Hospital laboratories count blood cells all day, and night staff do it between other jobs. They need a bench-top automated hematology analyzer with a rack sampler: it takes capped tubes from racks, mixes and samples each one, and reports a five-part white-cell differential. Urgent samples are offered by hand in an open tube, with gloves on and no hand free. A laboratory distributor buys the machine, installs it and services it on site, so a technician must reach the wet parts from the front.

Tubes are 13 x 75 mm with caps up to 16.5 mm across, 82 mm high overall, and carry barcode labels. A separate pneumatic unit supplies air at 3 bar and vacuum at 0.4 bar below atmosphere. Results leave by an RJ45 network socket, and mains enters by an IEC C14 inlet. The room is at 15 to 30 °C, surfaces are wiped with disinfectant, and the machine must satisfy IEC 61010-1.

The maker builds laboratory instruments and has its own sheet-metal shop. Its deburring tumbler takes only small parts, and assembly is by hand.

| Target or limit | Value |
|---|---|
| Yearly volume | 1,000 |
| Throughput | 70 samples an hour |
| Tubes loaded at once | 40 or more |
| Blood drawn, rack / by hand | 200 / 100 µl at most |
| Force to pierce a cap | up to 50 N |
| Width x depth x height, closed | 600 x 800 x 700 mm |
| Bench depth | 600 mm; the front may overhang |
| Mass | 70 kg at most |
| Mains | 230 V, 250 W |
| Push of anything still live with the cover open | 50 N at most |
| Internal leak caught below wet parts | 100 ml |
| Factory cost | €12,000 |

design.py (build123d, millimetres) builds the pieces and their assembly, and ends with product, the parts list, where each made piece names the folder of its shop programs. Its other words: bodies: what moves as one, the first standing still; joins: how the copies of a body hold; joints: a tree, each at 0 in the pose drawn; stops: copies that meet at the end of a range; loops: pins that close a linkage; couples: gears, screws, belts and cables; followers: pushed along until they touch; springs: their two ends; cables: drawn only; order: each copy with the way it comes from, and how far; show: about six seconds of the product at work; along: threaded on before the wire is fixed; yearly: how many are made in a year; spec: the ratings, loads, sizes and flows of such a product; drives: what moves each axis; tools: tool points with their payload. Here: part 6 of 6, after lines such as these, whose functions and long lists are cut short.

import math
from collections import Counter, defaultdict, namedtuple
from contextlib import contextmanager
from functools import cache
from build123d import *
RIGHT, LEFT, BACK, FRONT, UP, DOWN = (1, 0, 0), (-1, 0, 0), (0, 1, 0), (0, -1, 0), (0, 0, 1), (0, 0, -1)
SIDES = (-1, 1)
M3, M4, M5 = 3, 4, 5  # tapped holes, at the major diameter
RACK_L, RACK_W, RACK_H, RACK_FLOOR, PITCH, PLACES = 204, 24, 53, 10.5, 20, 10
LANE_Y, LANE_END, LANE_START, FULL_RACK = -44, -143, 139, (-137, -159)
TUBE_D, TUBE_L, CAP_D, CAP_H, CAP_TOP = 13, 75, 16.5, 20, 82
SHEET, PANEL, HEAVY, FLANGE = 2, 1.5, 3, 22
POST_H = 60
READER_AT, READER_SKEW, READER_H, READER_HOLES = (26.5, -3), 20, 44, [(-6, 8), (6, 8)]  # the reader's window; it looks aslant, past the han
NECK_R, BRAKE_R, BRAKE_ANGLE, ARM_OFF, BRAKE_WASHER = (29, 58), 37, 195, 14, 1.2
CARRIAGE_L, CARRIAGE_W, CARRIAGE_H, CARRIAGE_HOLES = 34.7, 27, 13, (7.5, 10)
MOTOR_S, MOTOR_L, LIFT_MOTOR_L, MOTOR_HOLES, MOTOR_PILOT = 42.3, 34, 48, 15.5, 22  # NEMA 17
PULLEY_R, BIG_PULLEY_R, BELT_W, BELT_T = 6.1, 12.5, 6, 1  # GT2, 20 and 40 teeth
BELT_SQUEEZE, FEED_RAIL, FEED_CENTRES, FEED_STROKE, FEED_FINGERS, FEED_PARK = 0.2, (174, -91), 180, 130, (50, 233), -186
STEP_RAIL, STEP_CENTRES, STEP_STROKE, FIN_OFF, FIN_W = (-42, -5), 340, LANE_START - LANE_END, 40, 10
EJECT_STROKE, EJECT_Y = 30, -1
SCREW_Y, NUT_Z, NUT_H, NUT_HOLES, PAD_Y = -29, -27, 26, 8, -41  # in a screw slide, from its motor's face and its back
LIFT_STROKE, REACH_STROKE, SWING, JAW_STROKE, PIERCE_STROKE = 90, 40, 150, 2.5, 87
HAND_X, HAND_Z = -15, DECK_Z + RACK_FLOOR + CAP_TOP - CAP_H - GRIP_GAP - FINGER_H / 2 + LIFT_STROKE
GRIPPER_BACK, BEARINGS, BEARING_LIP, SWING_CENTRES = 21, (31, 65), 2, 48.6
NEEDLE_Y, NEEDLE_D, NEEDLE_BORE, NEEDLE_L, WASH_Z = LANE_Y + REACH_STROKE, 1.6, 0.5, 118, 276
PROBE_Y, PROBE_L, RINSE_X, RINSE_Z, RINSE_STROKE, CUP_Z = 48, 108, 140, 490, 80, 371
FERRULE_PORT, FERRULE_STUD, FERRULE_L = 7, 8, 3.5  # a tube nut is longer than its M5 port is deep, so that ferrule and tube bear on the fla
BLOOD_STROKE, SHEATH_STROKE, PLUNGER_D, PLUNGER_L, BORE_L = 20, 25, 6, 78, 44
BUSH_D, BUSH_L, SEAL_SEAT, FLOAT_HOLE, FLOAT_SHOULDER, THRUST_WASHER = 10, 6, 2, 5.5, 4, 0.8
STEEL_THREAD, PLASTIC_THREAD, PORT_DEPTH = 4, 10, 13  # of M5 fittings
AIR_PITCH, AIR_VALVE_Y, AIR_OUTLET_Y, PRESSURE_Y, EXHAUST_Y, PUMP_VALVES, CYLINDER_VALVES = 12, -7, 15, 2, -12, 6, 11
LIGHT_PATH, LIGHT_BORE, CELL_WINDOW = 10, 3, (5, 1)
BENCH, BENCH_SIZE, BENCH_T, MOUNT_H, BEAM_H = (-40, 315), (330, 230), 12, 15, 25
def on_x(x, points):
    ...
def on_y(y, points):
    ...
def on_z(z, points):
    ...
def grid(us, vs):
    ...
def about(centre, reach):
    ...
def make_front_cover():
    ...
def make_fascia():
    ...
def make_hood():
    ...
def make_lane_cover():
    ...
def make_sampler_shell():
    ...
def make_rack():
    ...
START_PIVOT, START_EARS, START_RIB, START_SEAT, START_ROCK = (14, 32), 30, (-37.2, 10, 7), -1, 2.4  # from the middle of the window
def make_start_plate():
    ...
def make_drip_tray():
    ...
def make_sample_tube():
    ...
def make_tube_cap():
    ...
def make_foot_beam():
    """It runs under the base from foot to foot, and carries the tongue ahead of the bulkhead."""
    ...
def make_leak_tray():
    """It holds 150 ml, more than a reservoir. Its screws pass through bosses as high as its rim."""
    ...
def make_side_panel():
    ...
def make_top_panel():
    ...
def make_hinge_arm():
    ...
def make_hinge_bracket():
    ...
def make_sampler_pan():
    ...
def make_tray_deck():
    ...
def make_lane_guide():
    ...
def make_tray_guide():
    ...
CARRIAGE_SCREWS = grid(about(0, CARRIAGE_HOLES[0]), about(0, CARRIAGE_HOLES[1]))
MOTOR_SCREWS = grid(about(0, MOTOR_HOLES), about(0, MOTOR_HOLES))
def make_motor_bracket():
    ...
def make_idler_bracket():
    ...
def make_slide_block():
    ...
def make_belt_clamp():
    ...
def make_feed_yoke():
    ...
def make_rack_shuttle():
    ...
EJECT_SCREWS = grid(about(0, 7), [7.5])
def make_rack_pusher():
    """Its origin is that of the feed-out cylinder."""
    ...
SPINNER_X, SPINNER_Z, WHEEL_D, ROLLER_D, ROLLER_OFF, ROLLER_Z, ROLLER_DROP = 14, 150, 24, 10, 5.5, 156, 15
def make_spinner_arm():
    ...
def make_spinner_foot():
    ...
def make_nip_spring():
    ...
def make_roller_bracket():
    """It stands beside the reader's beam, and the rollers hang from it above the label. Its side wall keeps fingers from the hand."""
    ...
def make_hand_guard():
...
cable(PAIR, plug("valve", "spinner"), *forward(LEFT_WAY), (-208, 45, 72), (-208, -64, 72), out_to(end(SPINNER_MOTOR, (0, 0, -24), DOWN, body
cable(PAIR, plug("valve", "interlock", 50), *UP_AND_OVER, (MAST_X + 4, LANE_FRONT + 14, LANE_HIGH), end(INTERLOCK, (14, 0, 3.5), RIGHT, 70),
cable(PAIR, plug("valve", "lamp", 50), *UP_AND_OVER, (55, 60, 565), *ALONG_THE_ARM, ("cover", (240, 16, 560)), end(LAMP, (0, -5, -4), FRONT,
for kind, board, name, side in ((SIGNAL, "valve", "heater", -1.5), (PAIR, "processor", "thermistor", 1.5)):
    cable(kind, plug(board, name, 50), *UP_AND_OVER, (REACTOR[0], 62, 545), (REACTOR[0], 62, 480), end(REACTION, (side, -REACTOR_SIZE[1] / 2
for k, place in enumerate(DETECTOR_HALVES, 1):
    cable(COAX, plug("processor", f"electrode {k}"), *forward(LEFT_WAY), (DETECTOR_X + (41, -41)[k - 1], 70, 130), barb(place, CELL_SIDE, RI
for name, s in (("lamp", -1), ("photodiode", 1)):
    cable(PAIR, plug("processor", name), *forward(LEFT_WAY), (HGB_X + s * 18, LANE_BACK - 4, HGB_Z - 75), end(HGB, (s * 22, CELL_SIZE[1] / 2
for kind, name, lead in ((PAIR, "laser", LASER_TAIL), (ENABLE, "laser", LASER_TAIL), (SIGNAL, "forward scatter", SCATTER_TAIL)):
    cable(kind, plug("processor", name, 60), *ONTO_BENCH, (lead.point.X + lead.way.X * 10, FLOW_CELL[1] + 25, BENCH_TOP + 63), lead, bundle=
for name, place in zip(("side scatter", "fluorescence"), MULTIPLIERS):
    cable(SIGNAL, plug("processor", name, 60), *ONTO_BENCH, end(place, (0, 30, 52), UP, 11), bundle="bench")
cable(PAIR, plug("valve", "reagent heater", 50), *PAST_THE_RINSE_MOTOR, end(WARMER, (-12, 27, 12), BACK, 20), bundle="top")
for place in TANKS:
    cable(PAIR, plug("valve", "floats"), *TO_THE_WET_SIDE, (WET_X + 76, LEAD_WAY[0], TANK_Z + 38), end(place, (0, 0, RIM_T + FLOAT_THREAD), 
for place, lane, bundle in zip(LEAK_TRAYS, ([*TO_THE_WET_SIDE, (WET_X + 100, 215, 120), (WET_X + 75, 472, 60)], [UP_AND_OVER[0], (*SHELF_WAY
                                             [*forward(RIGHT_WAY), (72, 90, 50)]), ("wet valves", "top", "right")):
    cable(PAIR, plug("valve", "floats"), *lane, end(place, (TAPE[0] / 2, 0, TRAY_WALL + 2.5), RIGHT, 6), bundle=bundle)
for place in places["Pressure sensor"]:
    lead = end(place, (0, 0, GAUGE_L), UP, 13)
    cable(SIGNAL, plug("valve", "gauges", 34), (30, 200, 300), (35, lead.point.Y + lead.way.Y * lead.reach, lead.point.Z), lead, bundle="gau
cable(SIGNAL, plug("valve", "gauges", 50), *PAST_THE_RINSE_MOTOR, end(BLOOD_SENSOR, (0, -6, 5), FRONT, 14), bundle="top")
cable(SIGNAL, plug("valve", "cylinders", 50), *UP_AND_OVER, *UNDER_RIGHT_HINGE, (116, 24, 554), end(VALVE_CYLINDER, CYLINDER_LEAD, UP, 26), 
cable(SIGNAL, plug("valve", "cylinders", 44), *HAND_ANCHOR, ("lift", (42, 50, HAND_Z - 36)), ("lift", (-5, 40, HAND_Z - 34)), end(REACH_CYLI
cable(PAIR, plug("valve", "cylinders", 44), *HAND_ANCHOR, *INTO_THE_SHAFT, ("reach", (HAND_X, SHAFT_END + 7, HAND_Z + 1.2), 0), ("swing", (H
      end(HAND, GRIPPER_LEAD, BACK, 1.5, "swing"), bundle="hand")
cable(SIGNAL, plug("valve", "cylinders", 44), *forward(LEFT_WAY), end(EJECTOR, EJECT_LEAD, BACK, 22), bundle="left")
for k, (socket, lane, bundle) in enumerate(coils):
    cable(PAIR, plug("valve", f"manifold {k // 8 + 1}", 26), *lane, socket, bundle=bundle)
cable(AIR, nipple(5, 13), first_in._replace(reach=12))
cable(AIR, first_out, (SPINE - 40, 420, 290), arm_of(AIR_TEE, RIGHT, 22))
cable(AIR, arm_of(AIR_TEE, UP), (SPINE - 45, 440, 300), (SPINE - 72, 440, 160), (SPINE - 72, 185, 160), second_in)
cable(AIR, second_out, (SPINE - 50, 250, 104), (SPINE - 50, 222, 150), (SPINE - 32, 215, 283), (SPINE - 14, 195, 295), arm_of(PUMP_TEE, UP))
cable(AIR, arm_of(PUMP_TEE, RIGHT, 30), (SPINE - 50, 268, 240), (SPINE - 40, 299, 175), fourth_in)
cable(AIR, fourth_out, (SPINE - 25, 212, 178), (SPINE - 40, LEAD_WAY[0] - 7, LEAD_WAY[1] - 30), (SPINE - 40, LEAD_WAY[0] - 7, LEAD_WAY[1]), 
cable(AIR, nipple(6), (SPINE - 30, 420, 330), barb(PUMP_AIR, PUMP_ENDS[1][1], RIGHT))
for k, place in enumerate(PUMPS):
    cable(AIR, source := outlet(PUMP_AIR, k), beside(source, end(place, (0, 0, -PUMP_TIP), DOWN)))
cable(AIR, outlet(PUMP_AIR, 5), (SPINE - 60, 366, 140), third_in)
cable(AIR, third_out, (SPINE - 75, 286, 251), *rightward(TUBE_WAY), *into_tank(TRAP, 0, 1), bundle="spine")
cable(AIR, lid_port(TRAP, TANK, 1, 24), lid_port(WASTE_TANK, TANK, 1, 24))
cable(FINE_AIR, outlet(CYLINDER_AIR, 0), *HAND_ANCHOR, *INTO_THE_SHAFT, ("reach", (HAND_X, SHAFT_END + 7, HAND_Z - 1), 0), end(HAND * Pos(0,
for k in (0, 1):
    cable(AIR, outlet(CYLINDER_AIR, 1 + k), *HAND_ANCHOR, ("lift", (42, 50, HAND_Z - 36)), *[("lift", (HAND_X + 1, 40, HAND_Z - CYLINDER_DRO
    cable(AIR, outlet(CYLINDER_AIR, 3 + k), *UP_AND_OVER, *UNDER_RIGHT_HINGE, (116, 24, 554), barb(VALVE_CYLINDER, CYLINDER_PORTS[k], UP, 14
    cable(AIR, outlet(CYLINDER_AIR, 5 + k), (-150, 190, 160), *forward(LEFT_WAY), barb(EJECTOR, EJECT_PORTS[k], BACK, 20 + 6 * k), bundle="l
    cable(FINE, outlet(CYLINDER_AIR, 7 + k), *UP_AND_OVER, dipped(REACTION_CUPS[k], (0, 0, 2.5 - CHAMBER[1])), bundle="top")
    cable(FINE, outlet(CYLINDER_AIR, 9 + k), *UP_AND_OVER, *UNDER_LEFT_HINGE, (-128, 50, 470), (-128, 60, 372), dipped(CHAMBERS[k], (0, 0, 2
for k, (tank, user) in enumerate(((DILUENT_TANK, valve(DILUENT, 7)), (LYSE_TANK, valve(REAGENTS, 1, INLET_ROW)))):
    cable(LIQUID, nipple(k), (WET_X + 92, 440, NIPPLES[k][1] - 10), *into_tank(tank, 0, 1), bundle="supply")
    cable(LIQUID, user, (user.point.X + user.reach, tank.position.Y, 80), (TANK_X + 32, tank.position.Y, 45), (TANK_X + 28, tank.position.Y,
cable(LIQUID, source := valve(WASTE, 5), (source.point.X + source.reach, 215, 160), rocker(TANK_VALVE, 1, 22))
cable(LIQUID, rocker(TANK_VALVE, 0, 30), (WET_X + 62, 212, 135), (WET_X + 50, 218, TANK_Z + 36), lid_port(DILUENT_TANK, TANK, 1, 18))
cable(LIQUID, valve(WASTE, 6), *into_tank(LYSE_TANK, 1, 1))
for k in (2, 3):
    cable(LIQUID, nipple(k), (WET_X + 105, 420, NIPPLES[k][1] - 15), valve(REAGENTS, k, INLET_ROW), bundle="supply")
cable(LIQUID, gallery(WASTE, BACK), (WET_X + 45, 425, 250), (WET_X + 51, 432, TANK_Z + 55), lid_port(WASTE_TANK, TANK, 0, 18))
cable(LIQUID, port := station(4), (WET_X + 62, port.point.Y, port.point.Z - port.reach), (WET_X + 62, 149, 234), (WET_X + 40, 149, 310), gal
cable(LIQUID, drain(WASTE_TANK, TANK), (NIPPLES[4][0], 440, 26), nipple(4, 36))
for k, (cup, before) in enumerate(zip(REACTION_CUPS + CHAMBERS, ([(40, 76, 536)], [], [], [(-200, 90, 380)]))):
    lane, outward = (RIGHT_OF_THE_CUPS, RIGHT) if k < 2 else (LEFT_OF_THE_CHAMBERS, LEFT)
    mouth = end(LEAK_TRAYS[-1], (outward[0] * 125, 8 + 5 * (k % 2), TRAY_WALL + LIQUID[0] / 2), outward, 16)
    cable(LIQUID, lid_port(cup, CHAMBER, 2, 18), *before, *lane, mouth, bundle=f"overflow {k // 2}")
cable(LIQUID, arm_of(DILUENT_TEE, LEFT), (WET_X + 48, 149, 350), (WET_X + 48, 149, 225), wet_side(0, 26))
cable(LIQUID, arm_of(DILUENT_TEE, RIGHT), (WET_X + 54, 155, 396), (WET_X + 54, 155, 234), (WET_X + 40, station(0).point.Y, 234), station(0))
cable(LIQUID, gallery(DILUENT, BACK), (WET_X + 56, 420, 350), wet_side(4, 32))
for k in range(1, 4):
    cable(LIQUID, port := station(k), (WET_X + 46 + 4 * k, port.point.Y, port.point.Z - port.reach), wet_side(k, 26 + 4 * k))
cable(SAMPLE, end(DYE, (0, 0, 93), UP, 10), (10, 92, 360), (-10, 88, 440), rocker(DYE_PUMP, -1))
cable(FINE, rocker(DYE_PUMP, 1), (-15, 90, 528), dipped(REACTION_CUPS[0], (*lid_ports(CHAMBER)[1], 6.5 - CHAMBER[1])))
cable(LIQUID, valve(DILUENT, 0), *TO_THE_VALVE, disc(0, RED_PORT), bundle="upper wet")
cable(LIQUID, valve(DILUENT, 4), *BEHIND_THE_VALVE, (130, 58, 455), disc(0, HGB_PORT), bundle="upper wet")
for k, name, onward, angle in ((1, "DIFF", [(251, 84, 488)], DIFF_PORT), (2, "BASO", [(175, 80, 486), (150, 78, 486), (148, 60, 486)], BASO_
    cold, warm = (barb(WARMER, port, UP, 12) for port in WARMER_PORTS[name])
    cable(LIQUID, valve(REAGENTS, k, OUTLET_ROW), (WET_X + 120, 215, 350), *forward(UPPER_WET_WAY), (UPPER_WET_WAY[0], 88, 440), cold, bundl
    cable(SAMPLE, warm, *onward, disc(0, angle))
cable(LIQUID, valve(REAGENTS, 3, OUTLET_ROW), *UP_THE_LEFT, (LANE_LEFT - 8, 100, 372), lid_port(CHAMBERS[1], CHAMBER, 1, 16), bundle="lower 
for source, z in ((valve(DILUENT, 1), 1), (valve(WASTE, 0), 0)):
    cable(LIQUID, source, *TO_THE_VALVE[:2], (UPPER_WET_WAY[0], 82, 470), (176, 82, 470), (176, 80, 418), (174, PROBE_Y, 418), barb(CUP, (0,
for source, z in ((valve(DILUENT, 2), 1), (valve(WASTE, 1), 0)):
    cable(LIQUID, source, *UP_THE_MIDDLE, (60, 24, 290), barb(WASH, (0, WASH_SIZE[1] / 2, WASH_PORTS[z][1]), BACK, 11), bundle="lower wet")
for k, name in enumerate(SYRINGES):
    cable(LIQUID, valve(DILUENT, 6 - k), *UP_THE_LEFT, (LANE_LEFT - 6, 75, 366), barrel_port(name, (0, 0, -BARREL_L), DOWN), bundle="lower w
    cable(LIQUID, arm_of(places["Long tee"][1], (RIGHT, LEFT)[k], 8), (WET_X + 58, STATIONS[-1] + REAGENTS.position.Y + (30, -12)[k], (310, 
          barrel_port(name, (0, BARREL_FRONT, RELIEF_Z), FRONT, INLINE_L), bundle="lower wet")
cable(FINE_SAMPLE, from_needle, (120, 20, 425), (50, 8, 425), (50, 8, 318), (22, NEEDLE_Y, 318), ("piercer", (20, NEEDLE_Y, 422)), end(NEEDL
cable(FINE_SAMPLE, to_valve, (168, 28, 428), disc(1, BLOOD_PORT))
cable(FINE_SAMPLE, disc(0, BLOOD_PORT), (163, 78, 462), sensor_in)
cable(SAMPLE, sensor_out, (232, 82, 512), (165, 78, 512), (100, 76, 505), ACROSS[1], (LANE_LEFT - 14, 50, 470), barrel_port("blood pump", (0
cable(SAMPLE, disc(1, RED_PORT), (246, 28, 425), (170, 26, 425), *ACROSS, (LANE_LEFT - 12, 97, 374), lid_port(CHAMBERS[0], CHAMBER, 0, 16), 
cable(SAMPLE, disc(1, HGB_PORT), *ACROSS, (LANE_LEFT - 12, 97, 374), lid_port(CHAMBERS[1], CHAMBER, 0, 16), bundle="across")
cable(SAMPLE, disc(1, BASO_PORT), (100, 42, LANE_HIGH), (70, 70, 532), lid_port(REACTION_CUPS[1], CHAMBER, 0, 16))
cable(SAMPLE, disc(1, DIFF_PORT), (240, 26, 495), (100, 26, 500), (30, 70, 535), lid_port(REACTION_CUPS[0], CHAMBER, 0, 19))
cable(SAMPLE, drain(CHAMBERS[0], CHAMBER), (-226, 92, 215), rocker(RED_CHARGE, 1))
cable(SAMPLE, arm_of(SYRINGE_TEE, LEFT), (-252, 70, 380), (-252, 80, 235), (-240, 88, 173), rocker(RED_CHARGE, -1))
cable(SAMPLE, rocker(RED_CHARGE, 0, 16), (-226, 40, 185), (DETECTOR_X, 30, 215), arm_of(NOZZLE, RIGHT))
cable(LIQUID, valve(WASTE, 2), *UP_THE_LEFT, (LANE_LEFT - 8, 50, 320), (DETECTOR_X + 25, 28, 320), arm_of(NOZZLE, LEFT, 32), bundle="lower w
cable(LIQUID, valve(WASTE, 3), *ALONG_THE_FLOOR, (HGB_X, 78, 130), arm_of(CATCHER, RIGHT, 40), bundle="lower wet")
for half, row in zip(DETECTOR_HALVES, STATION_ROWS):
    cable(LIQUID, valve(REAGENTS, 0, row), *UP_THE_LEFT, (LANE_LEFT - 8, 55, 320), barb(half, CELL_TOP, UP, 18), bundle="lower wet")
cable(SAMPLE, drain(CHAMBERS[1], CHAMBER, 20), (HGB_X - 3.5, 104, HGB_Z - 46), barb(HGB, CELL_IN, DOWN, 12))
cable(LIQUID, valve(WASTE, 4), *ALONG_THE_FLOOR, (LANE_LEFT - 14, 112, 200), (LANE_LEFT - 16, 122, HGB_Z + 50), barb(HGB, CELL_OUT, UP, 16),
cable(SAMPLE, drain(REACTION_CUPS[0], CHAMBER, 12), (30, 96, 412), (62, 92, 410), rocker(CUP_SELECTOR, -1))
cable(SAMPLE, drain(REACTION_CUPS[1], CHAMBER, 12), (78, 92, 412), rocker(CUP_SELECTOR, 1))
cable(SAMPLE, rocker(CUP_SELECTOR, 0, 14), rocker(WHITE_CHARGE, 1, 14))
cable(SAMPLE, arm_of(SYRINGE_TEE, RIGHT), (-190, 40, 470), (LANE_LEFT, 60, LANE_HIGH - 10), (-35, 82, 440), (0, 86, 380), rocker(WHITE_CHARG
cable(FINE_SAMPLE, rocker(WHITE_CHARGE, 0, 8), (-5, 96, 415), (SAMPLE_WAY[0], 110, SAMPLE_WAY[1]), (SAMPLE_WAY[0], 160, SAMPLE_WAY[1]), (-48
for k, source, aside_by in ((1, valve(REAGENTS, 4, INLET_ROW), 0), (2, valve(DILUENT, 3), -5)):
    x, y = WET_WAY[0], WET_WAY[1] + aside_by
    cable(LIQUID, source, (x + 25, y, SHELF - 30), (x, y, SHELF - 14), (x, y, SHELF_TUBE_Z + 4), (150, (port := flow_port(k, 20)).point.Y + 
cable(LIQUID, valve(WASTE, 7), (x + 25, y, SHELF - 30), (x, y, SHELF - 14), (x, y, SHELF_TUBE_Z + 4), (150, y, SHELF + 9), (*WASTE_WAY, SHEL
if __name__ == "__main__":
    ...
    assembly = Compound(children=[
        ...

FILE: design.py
        *[place * make_screw(*SCREWS["Screw M3x10, thread lock"]) for place in places["Screw M3x10, thread lock"]],  # Screw M3x10, thread lock
        *[place * make_hose_barb(STEEL_THREAD) for place in places["Hose barb"]],  # Hose barb
        places["Piercing needle"][0] * make_piercing_needle(),  # Piercing needle-1
        *[place * make_rinse_block() for place in places["Rinse block"]],  # Rinse block
        *[place * make_ring(NEEDLE_D, *WIPER) for place in places["Needle wiper"]],  # Needle wiper
        *[place * make_hose_barb(STEEL_THREAD, 0.5) for place in places["Rinse orifice"]],  # Rinse orifice
        places["Cover interlock"][0] * make_flat_sensor(INTERLOCK_T),  # Cover interlock-1
        *[place * make_screw(*SCREWS["Screw M2.5x10, thread lock"]) for place in places["Screw M2.5x10, thread lock"]],  # Screw M2.5x10, thread lock
        places["Lift plate"][0] * make_lift_plate(),  # Lift plate-1
        *[place * make_air_cylinder() for place in places["Air cylinder"]],  # Air cylinder
        *[place * make_cylinder_rod() for place in places["Cylinder rod"]],  # Cylinder rod
        places["Bearing block"][0] * make_bearing_block(),  # Bearing block-1
        *[place * make_ring(10.6, 16, 5) for place in places["Bearing outer ring"]],  # Bearing outer ring
        *[place * make_ring(8, 10.5, 5) for place in places["Bearing inner ring"]],  # Bearing inner ring
        places["Outer bearing spacer"][0] * make_ring(14, 15.95, BEARINGS[1] - BEARINGS[0] - BEARING_LIP - 10),  # Outer bearing spacer-1
        places["Inner bearing spacer"][0] * make_ring(8.05, 10, BEARINGS[1] - BEARINGS[0] - BEARING_LIP - 10),  # Inner bearing spacer-1
        places["Swing motor plate"][0] * make_swing_motor_plate(),  # Swing motor plate-1
        *[place * make_stepper(5) for place in places["Stepper motor"]],  # Stepper motor
        *[place * make_motor_shaft() for place in places["Stepper shaft"]],  # Stepper shaft
        *[place * make_screw(*SCREWS["Screw M3x8, nylon patch"]) for place in places["Screw M3x8, nylon patch"]],  # Screw M3x8, nylon patch
        places["Air gripper"][0] * make_gripper_body(),  # Air gripper-1
        *[place * make_gripper_jaw() for place in places["Gripper jaw"]],  # Gripper jaw
        *[place * make_gripper_finger() for place in places["Gripper finger"]],  # Gripper finger
        *[place * make_screw(*SCREWS["Screw M2.5x6, thread lock"]) for place in places["Screw M2.5x6, thread lock"]],  # Screw M2.5x6, thread lock
        places["Swing flag"][0] * make_swing_flag(),  # Swing flag-1
        places["Swing shaft"][0] * make_swing_shaft(),  # Swing shaft-1
        places["Pulley spacer"][0] * make_ring(8.05, 10, 3),  # Pulley spacer-1
        places["Pulley GT2 40"][0] * make_pulley(BIG_PULLEY_R, 8, 10),  # Pulley GT2 40-1
        *[place * make_set_screw() for place in places["Set screw M3x5, thread lock"]],  # Set screw M3x5, thread lock
        *[place * make_pulley(PULLEY_R, 5, 8) for place in places["Pulley GT2 20"]],  # Pulley GT2 20
        places["Belt GT2 158"][0] * make_belt(SWING_CENTRES, BIG_PULLEY_R, PULLEY_R),  # Belt GT2 158-1
        *[place * make_screw(*SCREWS["Cap screw M3x40, thread lock"]) for place in places["Cap screw M3x40, thread lock"]],  # Cap screw M3x40, thread lock
        *[place * make_standoff(M4, 7, POST_H) for place in places["Deck post"]],  # Deck post
        places["Cable clip"][0] * make_cable_clip(),  # Cable clip-1
        *[place * make_screw(*SCREWS["Screw M4x8"]) for place in places["Screw M4x8"]],  # Screw M4x8
        places["Start bracket"][0] * make_start_bracket(),  # Start bracket-1
        places["Start switch"][0] * make_start_switch(),  # Start switch-1
        places["Start switch button"][0] * make_start_button(),  # Start switch button-1
        *[place * make_screw(*SCREWS["Screw M2x10, thread lock"]) for place in places["Screw M2x10, thread lock"]],  # Screw M2x10, thread lock
        *[place * make_nut(2, 4, 1.6) for place in places["Nut M2"]],  # Nut M2
        places["Return spring"][0] * make_return_spring(),  # Return spring-1
        places["Start plate"][0] * make_start_plate(),  # Start plate-1
        *[place * make_spring_pin(3, 10) for place in places["Pivot pin"]],  # Pivot pin
        places["Fascia"][0] * make_fascia(),  # Fascia-1
        *[place * make_screw(*SCREWS["Button screw M4x8"]) for place in places["Button screw M4x8"]],  # Button screw M4x8
        places["Screw motor Tr8x8 150 lift"][0] * make_stepper(8, LIFT_MOTOR_L),  # Screw motor Tr8x8 150 lift-1
        places["Lead screw Tr8x8 150 lift"][0] * make_lead_screw(150, LIFT_MOTOR_L),  # Lead screw Tr8x8 150 lift-1
        places["Lead nut Tr8x8 150 lift"][0] * make_lead_nut(),  # Lead nut Tr8x8 150 lift-1
        places["Rinse arm"][0] * make_rinse_arm(),  # Rinse arm-1
        places["Valve bracket"][0] * make_valve_bracket(),  # Valve bracket-1
        places["Valve stem"][0] * make_valve_stem(),  # Valve stem-1
        places["Valve dowel"][0] * make_valve_dowel(),  # Valve dowel-1
        places["Rod end"][0] * make_rod_end(),  # Rod end-1
        places["Cap screw M3x16, thread lock"][0] * make_screw(*SCREWS["Cap screw M3x16, thread lock"]),  # Cap screw M3x16, thread lock-1
        places["Drive pin"][0] * make_spring_pin(4, 16),  # Drive pin-1
        *[place * make_fixed_disc() for place in places["Fixed valve disc"]],  # Fixed valve disc
        places["Turning valve disc"][0] * make_turning_disc(),  # Turning valve disc-1
        places["Valve lever"][0] * make_valve_lever(),  # Valve lever-1
        places["Valve spring"][0] * make_valve_spring(),  # Valve spring-1
        places["Knurled nut"][0] * make_knurled_nut(),  # Knurled nut-1
        places["Manual probe"][0] * make_manual_probe(),  # Manual probe-1
        places["Probe nut"][0] * make_tube_nut(),  # Probe nut-1
        places["Inlet selector"][0] * make_inlet_selector(),  # Inlet selector-1
        places["Blood sensor"][0] * make_blood_sensor(),  # Blood sensor-1
        places["Sampler pan"][0] * make_sampler_pan(),  # Sampler pan-1
        places["Rail 325"][0] * make_rail(325),  # Rail 325-1
        *[place * make_motor_bracket() for place in places["Motor bracket"]],  # Motor bracket
        *[place * make_idler_bracket() for place in places["Idler bracket"]],  # Idler bracket
        *[place * make_idler() for place in places["Idler pulley GT2"]],  # Idler pulley GT2
        *[place * make_shoulder_screw(10) for place in places["Idler axle"]],  # Idler axle
        *[place * make_slide_block() for place in places["Slide block"]],  # Slide block
        places["Belt GT2 720"][0] * make_belt(STEP_CENTRES, PULLEY_R, PULLEY_R),  # Belt GT2 720-1
        *[place * make_belt_clamp() for place in places["Belt clamp"]],  # Belt clamp
        places["Rack shuttle"][0] * make_rack_shuttle(),  # Rack shuttle-1
        places["Rail 175"][0] * make_rail(175),  # Rail 175-1
        places["Belt GT2 400"][0] * make_belt(FEED_CENTRES, PULLEY_R, PULLEY_R),  # Belt GT2 400-1
        places["Feed yoke"][0] * make_feed_yoke(),  # Feed yoke-1
        places["Tray deck"][0] * make_tray_deck(),  # Tray deck-1
        places["Small grommet"][0] * make_grommet(4.5, 7.9, 10, 1.4, PANEL),  # Small grommet-1
        places["Feed-out cylinder"][0] * make_feed_out_cylinder(),  # Feed-out cylinder-1
        places["Feed-out rods"][0] * make_feed_out_rods(),  # Feed-out rods-1
        places["Rack pusher"][0] * make_rack_pusher(),  # Rack pusher-1
        places["Lane guide"][0] * make_lane_guide(),  # Lane guide-1
        *[place * make_screw(*SCREWS["Screw M3x5"]) for place in places["Screw M3x5"]],  # Screw M3x5
        places["Tray guide"][0] * make_tray_guide(),  # Tray guide-1
        places["Rack sensor"][0] * make_rack_sensor(),  # Rack sensor-1
        places["Spinner foot"][0] * make_spinner_foot(),  # Spinner foot-1
        places["Nip spring"][0] * make_nip_spring(),  # Nip spring-1
        places["Spinner arm"][0] * make_spinner_arm(),  # Spinner arm-1
        places["Spinner motor"][0] * make_spinner_motor(),  # Spinner motor-1
        places["Spinner shaft"][0] * make_spinner_shaft(),  # Spinner shaft-1
        *[place * make_screw(*SCREWS["Screw M1.6x4, thread lock"]) for place in places["Screw M1.6x4, thread lock"]],  # Screw M1.6x4, thread lock
        places["Spinner wheel"][0] * make_spinner_wheel(),  # Spinner wheel-1
        places["Lane cover"][0] * make_lane_cover(),  # Lane cover-1
        places["Sampler shell"][0] * make_sampler_shell(),  # Sampler shell-1
        places["Roller bracket"][0] * make_roller_bracket(),  # Roller bracket-1
        *[place * make_ring(3.2, 5, ROLLER_DROP) for place in places["Roller spacer"]],  # Roller spacer
        *[place * make_ring(3, 5.2, 4) for place in places["Roller inner ring"]],  # Roller inner ring
        *[place * make_ring(5.8, ROLLER_D, 4) for place in places["Roller outer ring"]],  # Roller outer ring

        *[place * make_screw(*SCREWS["Screw M3x25, thread lock"]) for place in places["Screw M3x25, thread lock"]],  # Screw M3x25, thread lock
        places["Screw M3x25"][0] * make_screw(*SCREWS["Screw M3x25"]),  # Screw M3x25-1
        places["Barcode reader"][0] * make_barcode_reader(),  # Barcode reader-1
        *[place * make_screw(*SCREWS["Tapping screw 3.5x9.5"]) for place in places["Tapping screw 3.5x9.5"]],  # Tapping screw 3.5x9.5
        *[place * make_rack() for place in places["Rack"]],  # Rack
        *[place * make_sample_tube() for place in places["Sample tube"]],  # Sample tube
        *[place * make_tube_cap() for place in places["Tube cap"]],  # Tube cap
        places["Drip tray"][0] * make_drip_tray(),  # Drip tray-1
        places["Front cover"][0] * make_front_cover(),  # Front cover-1
        places["Hood"][0] * make_hood(),  # Hood-1
        *[place * make_screw(*SCREWS["Tapping screw 2.9x9.5"]) for place in places["Tapping screw 2.9x9.5"]],  # Tapping screw 2.9x9.5
        places["Ready lamp"][0] * make_ready_lamp(),  # Ready lamp-1
        places["Interlock magnet"][0] * make_ring(0, 10, 3),  # Interlock magnet-1
        *[place * make_hinge_arm() for place in places["Hinge arm"]],  # Hinge arm
        *[place * make_screw(*SCREWS["Tapping screw 3.5x13"]) for place in places["Tapping screw 3.5x13"]],  # Tapping screw 3.5x13
        *[place * make_screw(*SCREWS["Cap screw M5x20"]) for place in places["Cap screw M5x20"]],  # Cap screw M5x20
        *[place * make_ring(5.3, 15, 1) for place in places["Large washer M5"]],  # Large washer M5
        *[place * make_ring(5.3, 15, BRAKE_WASHER) for place in places["Brake washer"]],  # Brake washer
        *[place * make_hinge_bracket() for place in places["Hinge bracket"]],  # Hinge bracket
        *[place * make_disc_spring() for place in places["Disc spring"]],  # Disc spring
        *[place * make_ring(5.3, 10, 1) for place in places["Washer M5"]],  # Washer M5
        *[place * make_lock_nut(M5, 8, 4.7, 6.2) for place in places["Lock nut M5"]],  # Lock nut M5
        *[place * make_shoulder_screw(6) for place in places["Hinge pivot"]],  # Hinge pivot
        *[place * make_side_panel() for place in places["Side panel"]],  # Side panel
        places["Top panel"][0] * make_top_panel(),  # Top panel-1
        *[place * make_foot_beam() for place in places["Foot beam"]],  # Foot beam
        *[place * make_leak_tray() for place in places["Leak tray"]],  # Leak tray
        *[place * make_leak_tape() for place in places["Leak tape"]],  # Leak tape
        *[place * make_branch(STEEL_THREAD, RIGHT, UP) for place in places["Run tee"]],  # Run tee
        *[place * make_o_ring(20, 1.5) for place in places["Chamber O-ring"]],  # Chamber O-ring
        *[place * make_ring(0, *CELL_WINDOW) for place in places["Cell window"]],  # Cell window
        *[place * make_ring(3.2, 9, THRUST_WASHER) for place in places["Large washer M3"]],  # Large washer M3
        *[place * make_ring(4.3, 9, THRUST_WASHER) for place in places["Washer M4"]],  # Washer M4
        *[place * make_o_ring(4, 1.5) for place in places["Coupling ring"]],  # Coupling ring
        *[place * make_plunger_screw() for place in places["Plunger screw"]],  # Plunger screw
        *[place * make_ring(PLUNGER_D + 0.03, BUSH_D, BUSH_L) for place in places["Plunger bush"]],  # Plunger bush
        *[place * make_screw(*SCREWS["Screw M4x16"]) for place in places["Screw M4x16"]],  # Screw M4x16
        *[place * make_tube_nut() for place in places["Tube nut"]],  # Tube nut
        places["Cell orifice"][0] * make_hose_barb(STEEL_THREAD, 0.15),  # Cell orifice-1
        places["Beam width lens"][0] * make_beam_lens(38.6),  # Beam width lens-1
        places["Beam height lens"][0] * make_beam_lens(20.6),  # Beam height lens-1
        places["Side collector"][0] * make_side_collector(),  # Side collector-1
        *[place * make_slit() for place in places["Slit"]],  # Slit
        places["Rinse bracket"][0] * make_rinse_bracket(),  # Rinse bracket-1
        *[place * make_wiper_plate() for place in places["Wiper plate"]],  # Wiper plate
        *[place * make_screw(*SCREWS["Screw M3x5, thread lock"]) for place in places["Screw M3x5, thread lock"]],  # Screw M3x5, thread lock
        places["Anvil"][0] * make_anvil(),  # Anvil-1
        places["Hand guard"][0] * make_hand_guard(),  # Hand guard-1
    ])

IVORY, IVORY_PAINT, ZINC = "#e3e1d0 plastic", "#e3e1d0 paint", "zinc steel"
MADE = {
    ("ABS V0", IVORY): ["Front cover", "Fascia", "Sampler shell", "Drip tray", "Leak tray"],
    ("ABS V0", "#12917c plastic"): ["Start plate"],
    ("PC", "#1f2123 plastic"): ["Hood"],  # smoked nearly black
    ("PC", "#2c3236 plastic"): ["Lane cover"],
    ("PP", "#eceadb plastic"): ["Rack"],
    ("PVC", "#c9ccd0 plastic"): ["Pump half", "Manifold", "Reagent manifold", "Reservoir lid", "Chamber lid"],
    ("PVC", "clear"): ["Reservoir"],
    ("acrylic", "clear"): ["Mixing chamber", "Syringe barrel", "Detector half"],
    ("PVC", "black plastic"): ["Hemoglobin cell"],
    ("acetal (POM)", "white plastic"): ["Gripper finger"],
    ("rubber EPDM", "black rubber"): ["Diaphragm"],
    ("steel DC01", IVORY_PAINT): ["Side panel", "Top panel", "Rear panel"],
    ("steel DC01", "black paint"): ["Photometer shield", "Optical lid", "Roller bracket", "Hand guard"],
    ("steel DC01", ZINC): ["Base", "Bulkhead", "Spine", "Shelf", "Sampler pan", "Motor bracket", "Idler bracket", "Belt clamp", "Feed yoke", "Rack shuttle", "Spinner arm", "Spinner foot", "Long slide frame", "Short slide frame",
                           "Lift plate", "Plunger plate", "Barrel bracket", "Mast", "Swing motor plate", "Swing flag", "Start bracket", "Pouch holder", "Hinge arm", "Hinge bracket", "Supply plinth", "Drip roof",
                           "Detector shield", "Foot beam"],
    ("stainless steel 304", "stainless steel"): ["Tray deck", "Lane guide", "Tray guide", "Rack pusher", "Needle plate", "Rinse arm", "Valve bracket", "Valve lever", "Reservoir shelf", "Chamber shelf", "Valve spring", "Return spring", "Nip spring",
                                                 "Anvil", "Rinse bracket", "Wiper plate"],
    ("stainless steel 303", "stainless steel"): ["Swing shaft", "Valve stem"],
    ("stainless steel 316", "stainless steel"): ["Plunger", "Manual probe", "Needle holder", "Rinse block"],
    ("aluminium 6061-T6", "aluminium"): ["Slide block", "Nut block", "Bearing block", "Rod end", "Reaction block"],
    ("aluminium 6061-T6", "black anodised aluminium"): ["Optic holder", "Optical base"],
    ("FR4", "green plastic"): ["Stepper board", "Valve board", "Processor board"],
}


def tapped(d, points, face, depth, male=False, pitch=None):
    pitch = pitch or {1.6: 0.35, 2.5: 0.45, 3: 0.5, 4: 0.7, 5: 0.8}[d]
    return [{"male": male, "d": d, "pitch": pitch, "from": p, "to": tuple(Vector(p) - Vector(face) * depth)} for p in points]


def unit(name, material, finish, grams, *threads, **more):
    return {"bought": name, "material": material, "finish": finish, "grams": grams, **({"threads": sum(threads, [])} if threads else {}), **more}


ORIGIN = [(0, 0, 0)]
LONG_STUD, SHORT_STUD = (tapped(M5, ORIGIN, UP, length, True) for length in (PLASTIC_THREAD, STEEL_THREAD))
FERRULE_THREAD = tapped(M5, [(0, 0, FERRULE_STUD)], UP, FERRULE_STUD - FERRULE_L, True)
RAIL = "profile rail and carriage miniature 12, standard, cut to length, 2.84 kN"
STEPPER, MOTOR_THREADS = "NEMA stepper motor 17, 42 x 34, D shaft 5, 0.26 N m, 1.3 A", tapped(M3, on_z(0, MOTOR_SCREWS), UP, 4.5)
CYLINDER = "compact air cylinder 10 x 40, double acting, with barbs, rubber cushions and two reed end switches, 19 N at 2.5 bar"
TWIN_ROD = "twin-rod air cylinder 10 x 30, double acting, with barbs, rubber cushions and two reed end switches, 39 N at 2.5 bar"
GRIPPER = "parallel gripper with single-acting air cylinder 12 and rack and pinion, closed by its spring with 12 N, opened by 2.5 bar, stroke 6, with axial barb and reed switch"
GEAR_MOTOR, FAN = "micro gear motor N20, 24 V 0.1 A, 60 rpm, 0.08 N m", "axial fan with brushless motor, 92 x 92 x 25, 24 V 0.12 A, 87 m3/h"
MICROSWITCH = "subminiature microswitch 20 x 10, plunger with overtravel, 5 A"
BOUGHT = {
    **{name: {"bought": f"{kind} {'' if kind == 'TAPPING' else 'M'}{d}x{length}"} for name, (kind, d, length) in SCREWS.items() if name in places},
    "Cap screw M3x16" + LOCK: {"bought": "ISO4762 M3x16", "finish": "stainless steel"},  # over the rotary valve, where diluent may creep
    **{"Set screw M3x5" + lock: {"bought": "ISO4026 M3x5"} for lock in ("", LOCK)},
    **{f"Clinch nut M{d}": {"bought": f"CLINCH M{d}"} for d in CLINCH_NUTS}, "Hardened clinch nut M3": {"bought": "CLINCH M3", "finish": "stainless steel"},
    "Adjusting screw": {"bought": "ISO4026 M3x10"}, "Dowel pin": {"bought": "ISO2338 5x16"},
    "Board standoff": {"bought": "STANDOFF M3x12"}, "Earth stud": {"bought": "STUD M4x12"}, "Washer M5": {"bought": "ISO7089 M5"},
    "Lock nut M4": {"bought": "ISO10511 M4"}, "Lock nut M5": {"bought": "ISO7040 M5"}, "Nut M2": {"bought": "ISO4032 M2"}, "Nipple nut": {"bought": "ISO4035 M8", "finish": "stainless steel"}, "Knurled nut": {"bought": "DIN466 M5"},
    "Pivot pin": unit("slotted spring pin ISO 8752 3 x 10, heavy duty, 6.32 kN", "spring steel", "blackened steel", 0.33, flexible=True),
    "Drive pin": unit("slotted spring pin ISO 8752 4 x 16, stainless", "stainless spring steel 301", "stainless steel", 0.93, flexible=True),
    "Valve dowel": unit("press-in pilot pin 3 x 30 with head and knurl, hardened", "stainless steel 420", "stainless steel", 1.7),
    "Large washer M5": unit("large or penny washer ISO7093 M5, 15 x 1, zinc steel", "steel", ZINC, 1.21),
    "Brake washer": unit("plastic washer M5, 5.3 x 15 x 1.2, wide, nylon", "PA6", "white plastic", 0.21),
    "Disc spring": unit("disc spring DIN 2093 A, 10 x 5.2 x 0.5, 325 N", "spring steel", "blackened steel", 0.22, flexible=True),
    "Cable clip": unit("nylon cable clamp for a 12 mm bundle, band 10 wide, screw hole M4", "PA6", "white plastic", 1, flexible=True),
    **{f"{bearing} {ring} ring": {"bought": f"BEARING {size}"} for bearing, size in (("Bearing", 688), ("Roller", 623)) for ring in ("outer", "inner")},
    "Plunger O-ring": {"bought": "ORING 6x1.5", "material": "rubber EPDM"}, "Reservoir O-ring": {"bought": "ORING 40x1.5", "material": "rubber EPDM"},
    "Chamber O-ring": {"bought": "ORING 20x1.5", "material": "rubber EPDM"}, "Coupling ring": {"bought": "ORING 4x1.5", "material": "rubber EPDM"}, "Washer M4": {"bought": "ISO7089 M4"},
    "Large washer M3": unit("large or penny washer ISO7093 M3, 9 x 0.8, stainless", "stainless steel", "stainless steel", 0.35),
    "Plunger screw": unit("shoulder screw 4 x 4, M3, with thread lock", "stainless steel", "stainless steel", 1.6, tapped(M3, [(0, 0, -1)], UP, 6, True)),
    "Plunger bush": unit("plain sleeve bush 6 x 10 x 6, dry running", "acetal", "white plastic", 0.4),
    "Leak tape": unit("self-adhesive liquid leak sensing tape 280 x 10, two electrodes, 5 V, with lead", "polyester and stainless steel", "yellow plastic", 3),
    "Interlock magnet": {"bought": "MAGNET 10x3"},
    "Foot": unit("rubber foot 38 x 13, screw hole M5, 36 kg", "rubber", "black rubber", 16),
    "Small grommet": unit("rubber grommet for an 8 mm hole, 8 x 4.5, 1.5 mm panel", "rubber", "black rubber", 0.3, flexible=True),
    "Grommet": unit("rubber grommet for a 30 mm hole, 30 x 24, 2 mm panel", "rubber", "black rubber", 4.2, flexible=True),
    "Rubber mount": unit("rubber buffer mount 20 x 15 M4, stud and tapped hole", "rubber and steel", "black rubber", 12, tapped(M4, ORIGIN, UP, 6, True), tapped(M4, [(0, 0, MOUNT_H)], UP, 9)),
    "Deck post": unit("hexagon standoff M4 x 60, male and female", "steel", ZINC, 19, tapped(M4, ORIGIN, UP, 5, True), tapped(M4, [(0, 0, POST_H)], UP, 9.6)),
    "Roller spacer": unit("spacer sleeve 3.2 x 5 x 15", "stainless steel", "stainless steel", 1.4),
    "Insulating spacer": unit("spacer sleeve 4.3 x 10 x 5", "PA6", "white plastic", 0.4), "Pulley spacer": unit("spacer sleeve 8 x 10 x 3", "stainless steel", "stainless steel", 0.7),
    "Inner bearing spacer": unit("spacer sleeve 8 x 10 x 22", "stainless steel", "stainless steel", 4.8), "Outer bearing spacer": unit("spacer sleeve 14 x 16 x 22", "stainless steel", "stainless steel", 8),
    **{f"Rail {n}": unit(RAIL, "bearing steel", "ground steel", round(0.65 * n)) for n in (100, 150, 175, 325)},
    "Carriage": unit(RAIL, "bearing steel", "ground steel", 34, tapped(M3, on_z(CARRIAGE_H, CARRIAGE_SCREWS), UP, 3.5)),
    "Stepper motor": unit(STEPPER, "steel and aluminium", "black paint", 216, MOTOR_THREADS), "Stepper shaft": unit(STEPPER, "stainless steel 303", "ground steel", 8),
    **{f"{part} Tr8x{lead} {length}{use}": unit(f"lead screw stepper motor 17 x {stack}, Tr8 x {lead}, {length} long, {torque} N m, 1.3 A", *rest)
       for lead, length, use, stack, torque, grams in ((8, 150, "", MOTOR_L, 0.26, 214), (8, 150, " lift", LIFT_MOTOR_L, 0.46, 340), (2, 100, "", MOTOR_L, 0.26, 214)) for part, *rest in (
        ("Screw motor", "steel and aluminium", "black paint", grams, MOTOR_THREADS),
        ("Lead screw", "stainless steel 304", "rolled steel", round(0.34 * length), tapped(8, [(0, 0, length)], UP, length - 3, True, 2)),
        ("Lead nut", "brass", "brass", 14, tapped(8, [(0, 0, 11.5)], UP, 15, pitch=2), tapped(M3, on_z(0, grid([0], about(0, NUT_HOLES))), UP, 3.5)))},
    "Pulley GT2 20": unit("timing pulley GT2, 20 teeth, 6 mm belt, bore 5", "aluminium 6061", "aluminium", 6, tapped(M3, [(8, 0, 3.5)], RIGHT, 5.5)),
    "Pulley GT2 40": unit("timing pulley GT2, 40 teeth, 6 mm belt, bore 8", "aluminium 6061", "aluminium", 16, tapped(M3, [(10, 0, 3.5)], RIGHT, 6)),
    "Idler pulley GT2": unit("timing idler pulley GT2, 20 teeth, 6 mm belt, on ball bearings, bore 5", "aluminium 6061", "aluminium", 5),
    **{name: unit(f"shoulder screw 5 x {length}, M4, 12.9", "alloy steel", "blackened steel", grams, tapped(M4, [(0, 0, -2)], UP, 6, True)) for name, length, grams in (("Idler axle", 10, 4.2), ("Hinge pivot", 6, 3.6))},
    **{f"Belt GT2 {n}": unit(f"timing belt GT2, round-tooth 2 mm, 6 wide, endless, {n} long", "rubber", "black rubber", round(n / 140, 1), flexible=True) for n in (158, 400, 720)},
    "Home switch": unit("slotted optical home switch, 3 mm gap, 5 V 20 mA, with lead", "PC", "black plastic", 2),
    "Air cylinder": unit(CYLINDER, "aluminium", "aluminium", 45, tapped(M3, on_z(-7.5, CYLINDER_HOLES), DOWN, 6)),
    "Cylinder rod": unit(CYLINDER, "stainless steel", "chrome", 10, tapped(M3, [(CYLINDER_ROD, 0, 0)], RIGHT, 7)),
    "Feed-out cylinder": unit(TWIN_ROD, "aluminium", "aluminium", 110, tapped(M3, on_z(0, EJECT_FIXINGS), DOWN, 7)),
    "Feed-out rods": unit(TWIN_ROD, "stainless steel", "chrome", 45, tapped(M3, on_y(-9, EJECT_SCREWS), FRONT, 7)),
    "Air gripper": unit(GRIPPER, "aluminium", "aluminium", 48, tapped(M3, on_y(GRIPPER_BACK, GRIPPER_SCREWS), BACK, 7)),
    "Gripper jaw": unit(GRIPPER, "stainless steel", "ground steel", 4, tapped(2.5, on_x(JAW_FACE, grid(JAW_HOLES, [0])), RIGHT, 4)),
    "Spinner motor": unit(GEAR_MOTOR, "steel and brass", "steel", 9, tapped(1.6, on_z(0, grid(about(0, 4.5), [0])), UP, 3)), "Spinner shaft": unit(GEAR_MOTOR, "steel", "steel", 1),
    "Spinner wheel": unit("rubber drive wheel 24 x 9, D bore 3", "rubber", "black rubber", 5),
    "Barcode reader": unit("fixed-mount barcode reader, scan line 58 long at 35 from its window, 5 V 0.3 A, serial", "zinc and glass", "black plastic", 110, tapped(M3, on_z(0, READER_HOLES), DOWN, 6)),
    "Rack sensor": unit("reflective photoelectric sensor, 5 V 20 mA, with lead", "PBT", "black plastic", 8),
    "Cover interlock": unit("reed safety switch, 24 V 0.5 A, with lead", "PBT", "black plastic", 6),
    "Start switch": unit(MICROSWITCH, "PBT", "black plastic", 2), "Start switch button": unit(MICROSWITCH, "acetal", "red plastic", 0.1),
    "Ready lamp": unit("oblong LED indicator lamp 6 x 16, green, 24 V 10 mA", "PC", "#6f8f1e plastic", 1.5),
    "Fixed valve disc": unit("lapped alumina shear valve disc 40 x 8, ported, with nipples", "alumina", "white ceramic", 37),  # the channels from its nipples to its face are not drawn
    "Turning valve disc": unit("lapped alumina shear valve disc 36 x 8, with metering bores", "alumina", "white ceramic", 27),
    "Solenoid valve": unit("miniature solenoid valve 2/2, normally closed, stud mount M5 with seal, PEEK and EPDM, 24 V 1 W", "steel and PEEK", "black plastic", 55, LONG_STUD),
    "Air valve": unit("miniature solenoid valve 3/2 for air and vacuum, 10 wide, flange mount with gasket, 24 V 1 W", "steel and PBT", "black plastic", 18),
    **{name: unit(f"valve manifold base for {count} valves, two galleries, outlets M5", "aluminium", "aluminium", round(5.2 * base.half), tapped(M3, base.valve_screws, UP, 7), tapped(M5, base.outlets, UP, 6),
                  *(tapped(M5, base.ends[s], (s, 0, 0), 6) for s in SIDES)) for name, count in (("Pump air manifold", PUMP_VALVES), ("Cylinder air manifold", CYLINDER_VALVES)) for base in [air_base(count)]},
    "Speed controller": unit("meter-out speed controller M5 with barb, needle and lock nut, with seal", "brass and PBT", "nickel", 6, SHORT_STUD),
    "Silencer": unit("sintered silencer M5", "bronze", "brass", 2, SHORT_STUD),
    "Pressure sensor": unit("miniature pressure sensor M5 with seal, -1 to 4 bar, 5 V 5 mA, with lead", "stainless steel", "stainless steel", 9, SHORT_STUD),
    "Relief valve": unit("miniature relief valve M5 with seal and barb, opens at 2.5 bar, PEEK and EPDM", "PEEK", "beige plastic", 2, LONG_STUD),
    "Float switch": unit("miniature float switch M8 with seal, reed contact, 5 V 10 mA, with lead", "PP", "white plastic", 7, tapped(8, [(0, 0, FLOAT_THREAD)], UP, FLOAT_THREAD, True, 1.25)),
    "Rocker valve": unit("rocker solenoid valve 3/2, 0.8 bore, 25 microlitres inside, PEEK and FFKM, 24 V 1 W", "steel and PEEK", "black plastic", 35),
    "Inlet selector": unit("rocker solenoid valve 3/2, 0.8 bore, one port M5, 25 microlitres inside, PEEK and FFKM, 24 V 1 W", "steel and PEEK", "black plastic", 40,
                           tapped(M5, ORIGIN, DOWN, FERRULE_PORT), tapped(M3, SELECTOR_SCREWS, BACK, 6)),
    "Dye pump": unit("solenoid micro dosing pump, 20 microlitres a stroke, with check valves, 24 V 2 W", "steel and PEEK", "black plastic", 40),
    "Reagent heater": unit("in-line heater with two PTFE coils of 1.5 ml, self-regulating at 41 C, with thermal fuse, 24 V 15 W", "aluminium and PTFE", "black plastic", 110),
    "Blood sensor": unit("optical blood and bubble sensor for 0.5 bore, 5 V 20 mA, with lead", "PBT", "black plastic", 6),
    "Probe nut": unit("tube nut M5 with swaged ferrule for 1.6 tube", "stainless steel 316", "stainless steel", 2, FERRULE_THREAD),
    "Tube nut": unit("flangeless tube nut M5 with ferrule for 1.6 tube, flat bottom", "PEEK", "beige plastic", 0.4, FERRULE_THREAD),
    "Needle wiper": unit("lip seal for a 1.6 rod, 6 x 2", "rubber EPDM", "black rubber", 0.1, flexible=True),
    "Piercing needle": unit("grooved septum-piercing needle 1.6 x 0.5 x 118, closed point, side hole", "stainless steel 316", "stainless steel", 1.4),
    **{name: unit(f"{kind} M5 x {length}, with seal", "PVDF", "white plastic", grams, tapped(M5, ORIGIN, UP, length, True)) for name, kind, length, grams in (
        ("Hose barb", "hose barb", STEEL_THREAD, 0.4), ("Long hose barb", "hose barb", PLASTIC_THREAD, 0.6),
        ("Run tee", "swivel barb run tee", STEEL_THREAD, 0.7), ("Cell orifice", "hose barb with orifice 0.15,", STEEL_THREAD, 0.4), ("Long tee", "swivel barb tee", PLASTIC_THREAD, 0.9),
        ("Rinse orifice", "hose barb with orifice 0.5,", STEEL_THREAD, 0.4), ("Bubble orifice", "hose barb with orifice 0.1,", STEEL_THREAD, 0.4), ("Sheath orifice", "hose barb with orifice 0.2,", PLASTIC_THREAD, 0.6),
        ("Sample nozzle", "swivel barb tee of 0.8 bore, with a capillary 1 x 0.4 from its cross bore,", PLASTIC_THREAD, 0.9), ("Catcher tube", "swivel barb elbow with capillary 1 x 0.4,", PLASTIC_THREAD, 0.8))},
    "Drain cap": unit("rubber cap for a 4.5 mm nipple", "rubber EPDM", "black rubber", 0.3, flexible=True),
    **{name: unit("bulkhead hose barb M8, 3 mm bore" + valve, "stainless steel 316", "stainless steel", 9, tapped(8, ORIGIN, UP, 10, True, 1.25))
       for name, valve in (("Panel nipple", ""), ("Reagent nipple", ", with inward check valve"), ("Waste nipple", ", with outward check valve"))},
    "Air regulator": unit("miniature air regulator with backflow valve, locking knob, foot and barbs, 0.5 to 3 bar", "zinc and acetal", "dark grey plastic", 130),
    "Cartridge heater": unit("cartridge heater 6.5 x 40, 24 V 30 W, with thermistor and thermal fuse", "stainless steel", "stainless steel", 8),
    "Aperture": unit("ruby counting aperture 75 um in a sealing washer 8 x 3.5", "ruby and silicone", "red plastic", 0.3),
    "Electrode": unit("platinum electrode, M5, with seal", "platinum and PEEK", "stainless steel", 1.5, LONG_STUD),
    "Hemoglobin lamp": unit("LED 5 mm, 555 nm, 20 mA", "epoxy", "green plastic", 0.3), "Hemoglobin photodiode": unit("silicon photodiode 5 mm", "epoxy", "dark blue plastic", 0.3),
    "Dye pouch": unit("pouch of fluorescent dye, 42 ml", "PE and aluminium foil", "silver plastic", 55, prop=True),
    "Laser module": unit("diode laser module 633 nm 5 mW, collimated beam 1.5 x 0.6, 20 x 50, 5 V 0.1 A", "brass and glass", "brass", 90),
    "Forward scatter detector": unit("photodiode module with beam stop and preamplifier, 20 x 36, 5 V", "aluminium and glass", "black paint", 30),
    "Lens cell": unit("plano-convex lens f 40 in a cell 20 x 16, coated for 633 nm", "glass and aluminium", "clear", 9),
    **{name: unit(f"cylindrical lens f {f} in a cell 20 x 16, coated for 633 nm", "glass and aluminium", "clear", 9) for name, f in (("Beam width lens", 75), ("Beam height lens", 40))},
    "Side collector": unit("aspheric lens f 15, 14 clear, in a cell 20 x 30, coated for 630 to 750 nm", "glass and aluminium", "clear", 15),
    "Slit": unit("optical slit 0.8 x 4 in a blackened disc 10", "stainless steel", "blackened steel", 0.3),
    "Cell window": unit("optical window 5 x 1, polished flat on both faces", "glass", "clear", 0.05),
    "Fluorescence filter": unit("long-pass filter 660 nm in a cell 20 x 16", "glass and aluminium", "red glass", 9),
    "Dichroic mirror cube": unit("dichroic mirror 650 nm in a cube 30", "aluminium and glass", "black paint", 85, tapped(M4, on_z(0, HOLDER_SCREWS), DOWN, 10)),
    "Photomultiplier": unit("photomultiplier module with its own high-voltage supply and 1 MHz amplifier, gain input 0.5 to 1.1 V, 5 V", "aluminium and glass", "dark grey paint", 110, tapped(M4, on_z(0, HOLDER_SCREWS), DOWN, 10)),
    "Flow cell": unit("quartz flow cell 0.25 x 0.25 with sheath nozzle and three ports M5, centred on its 22 mm pilot", "quartz and PEEK", "clear", 30,
                      *(tapped(M5, [flow_seat(face)], face, depth) for face, depth in FLOW_PORTS)),
    "Power supply": unit("enclosed power supply 24 V 350 W, 14.6 A, 215 x 115 x 30, 230 V", "aluminium", "aluminium", 760, tapped(M4, on_z(0, SUPPLY_SCREWS), DOWN, 5)),
    "Mains inlet": unit("IEC appliance inlet with switch and fuse, C14, 10 A 250 V, screwed", "PA6", "black plastic", 30),
    "Earth tag": unit("ring terminal M4 with serrated washer, 1.5 mm2", "tinned copper", "tin", 0.6),
    "Network socket": unit("RJ45 panel coupler, screwed", "PC", "black plastic", 12, tapped(M3, on_z(0, NETWORK_SCREWS), UP, 7)),
    "Fan frame": unit(FAN, "PBT", "black plastic", 50), "Fan rotor": unit(FAN, "PBT", "dark grey plastic", 34),
    "Sample tube": unit("blood collection tube 13 x 75, EDTA, filled", "PET", "clear", 7, inside="#3a0c0e plastic", prop=True),
    "Tube cap": unit("pierceable tube cap 16, lilac", "PE and rubber", "#a982cf plastic", 2, prop=True),
}
SHOW_STEP = HAND_X - LANE_END + PITCH / 2  # brings the rack's fifth place under the hand

product = {
    "name": "Automated hematology analyzer with rack sampler",
    "yearly": 1000,
    "pieces": {**{name: {"folder": name.lower().replace(" ", "_"), "material": material, "finish": finish} for (material, finish), names in MADE.items() for name in names}, **BOUGHT},
    "bodies": dict(bodies),
    "joins": joins,
    "joints": joints,
    "stops": stops,
    "springs": springs,
    "couples": couples,
    "loops": [{"between": ["rotary valve", "valve cylinder"], "type": "slot", "at": spot(ROD_END, (6, -6.5, -6)), "axis": BACK, "along": way(TURNING_DISC, BACK)}],
    "followers": [{"joint": "start button", "between": ["Start switch button-1", "Start plate-1"], "toward": -1}],
    "drives": drives,
    "tools": [{"on": "Gripper finger-1", "at": (HAND_X + TUBE_D / 2, LANE_Y, HAND_Z), "payload_kg": 0.02}],

    # Earth: from the inlet to a stud of its own in the base; from a second stud to the supply and to each painted panel.
    # Supply: 230 V from the switched and fused C14 inlet to a 24 V 14.6 A supply, which feeds the valve board. There a 7.5 A fuse feeds both stepper boards (3 A each) through a relay that the cover interlock holds in
    # and a transistor that starts them softly, and cuts them too if their rail stays up with the cover open. A 7.5 A fuse feeds the rest, and each branch of thin wire has a fuse of its own:
    # 0.5 A for each eight valves, 2 A for each heater, 1 A for the processor board (0.5 A), 0.75 A for fans, spinner and lamp, 0.2 A for the interlock.
    # Each board makes its own 5 V (1 A); RS-485 pairs join the processor board to the other three.
    # Upper stepper board: rinse cup, piercer, blood pump, sheath syringe. Lower: lift, swing, feed-in, rack step. Each has two bridges of 1.3 A, a four-core lead and a home switch on a three-core lead.
    # Valve board: 47 valves of 42 mA and the dye pump on six serial drivers and two-core leads; block heater (1.25 A), spinner and ready lamp on transistors; reagent heater (0.6 A) and two fans on 24 V; the interlock on the relay's coil.
    # It reads four float switches, three leak tapes (any of which shuts all valves), three pressure sensors, the blood sensor, both ends of each cylinder and the gripper's switch. The piercer runs only while the hand is drawn back and holds a tube, so its point is
    # always in the rinse block or in the tube. A pusher that stops short of its end switch says that the left tray is full: four racks stand in it and the fifth in the lane's end, and no more is fed.
    # Processor board: laser, three light detectors on 10 MHz amplifiers and a converter each, the aperture's steady voltage (which tells a clog),
    #, both electrodes on a switched 0.5 mA source with a filtered 15 V rail of its own, thermistor, start switch, rack sensor, barcode reader and network.
    # Air and vacuum come from the separate pneumatic unit at the rear nipples. There is no stop button: lifting the cover cuts the steppers; the cylinders, of 39 N at the most, stay under air.
    "cables": cables,
    "order": order[0],
    "show": [
        {"move": {"cover": 80, "start plate": START_ROCK}, "seconds": 0.8},
        {"move": {"start plate": 0, "swing": SWING, "feed-in": FEED_STROKE, "rinse cup": RINSE_STROKE, "blood pump": BLOOD_STROKE, "sheath syringe": SHEATH_STROKE}, "seconds": 0.6},  # the tube is mixed
        {"move": {"swing": 0, "rinse cup": 0}, "seconds": 0.5},
        {"move": {"reach": REACH_STROKE, "feed-in": 0}, "seconds": 0.5},
        {"move": {"piercer": PIERCE_STROKE}, "seconds": 0.6},
        {"move": {"blood pump": 0}, "seconds": 0.4},  # the plunger rises and draws blood
        {"move": {"piercer": 0, "valve cylinder": REACH_STROKE}, "seconds": 0.6},  # the portions are cut off
        {"move": {"reach": 0, "rack step": SHOW_STEP, "spinner": 720, "sheath syringe": 0}, "seconds": 0.8},  # they are counted
        {"move": {"lift": LIFT_STROKE, "valve cylinder": 0}, "seconds": 0.7},  # the tube goes back into the rack
        {"move": {"right finger": JAW_STROKE}, "seconds": 0.3},
        {"move": {"right finger": 0}, "seconds": 0.2},
        {"move": {"lift": 0}, "seconds": 0.5},
        {"move": {"rack step": 0, "spinner": 0}, "seconds": 0.5},
        {"move": {"feed-out": EJECT_STROKE, "rack out": EJECT_STROKE}, "seconds": 0.4},
    ],
    "spec": {"size": [530, 720, 630], "grams": 59000, "volts": 230, "watts": 250, "hot": {"Cartridge heater-1": 45, "Reagent heater-1": 41},
             "loads": [{"in": f"Reservoir-{TANKS.index(WASTE_TANK) + 1}", "bar": 0.7}],
             "flows": [{"of": "water", "bar": 0.4, "in": spot(HGB * Pos(0, 0, 1 - BARB_L), CELL_IN), "out": spot(HGB * Pos(0, 0, BARB_L - 1), CELL_OUT), "bore": 1}]},
}
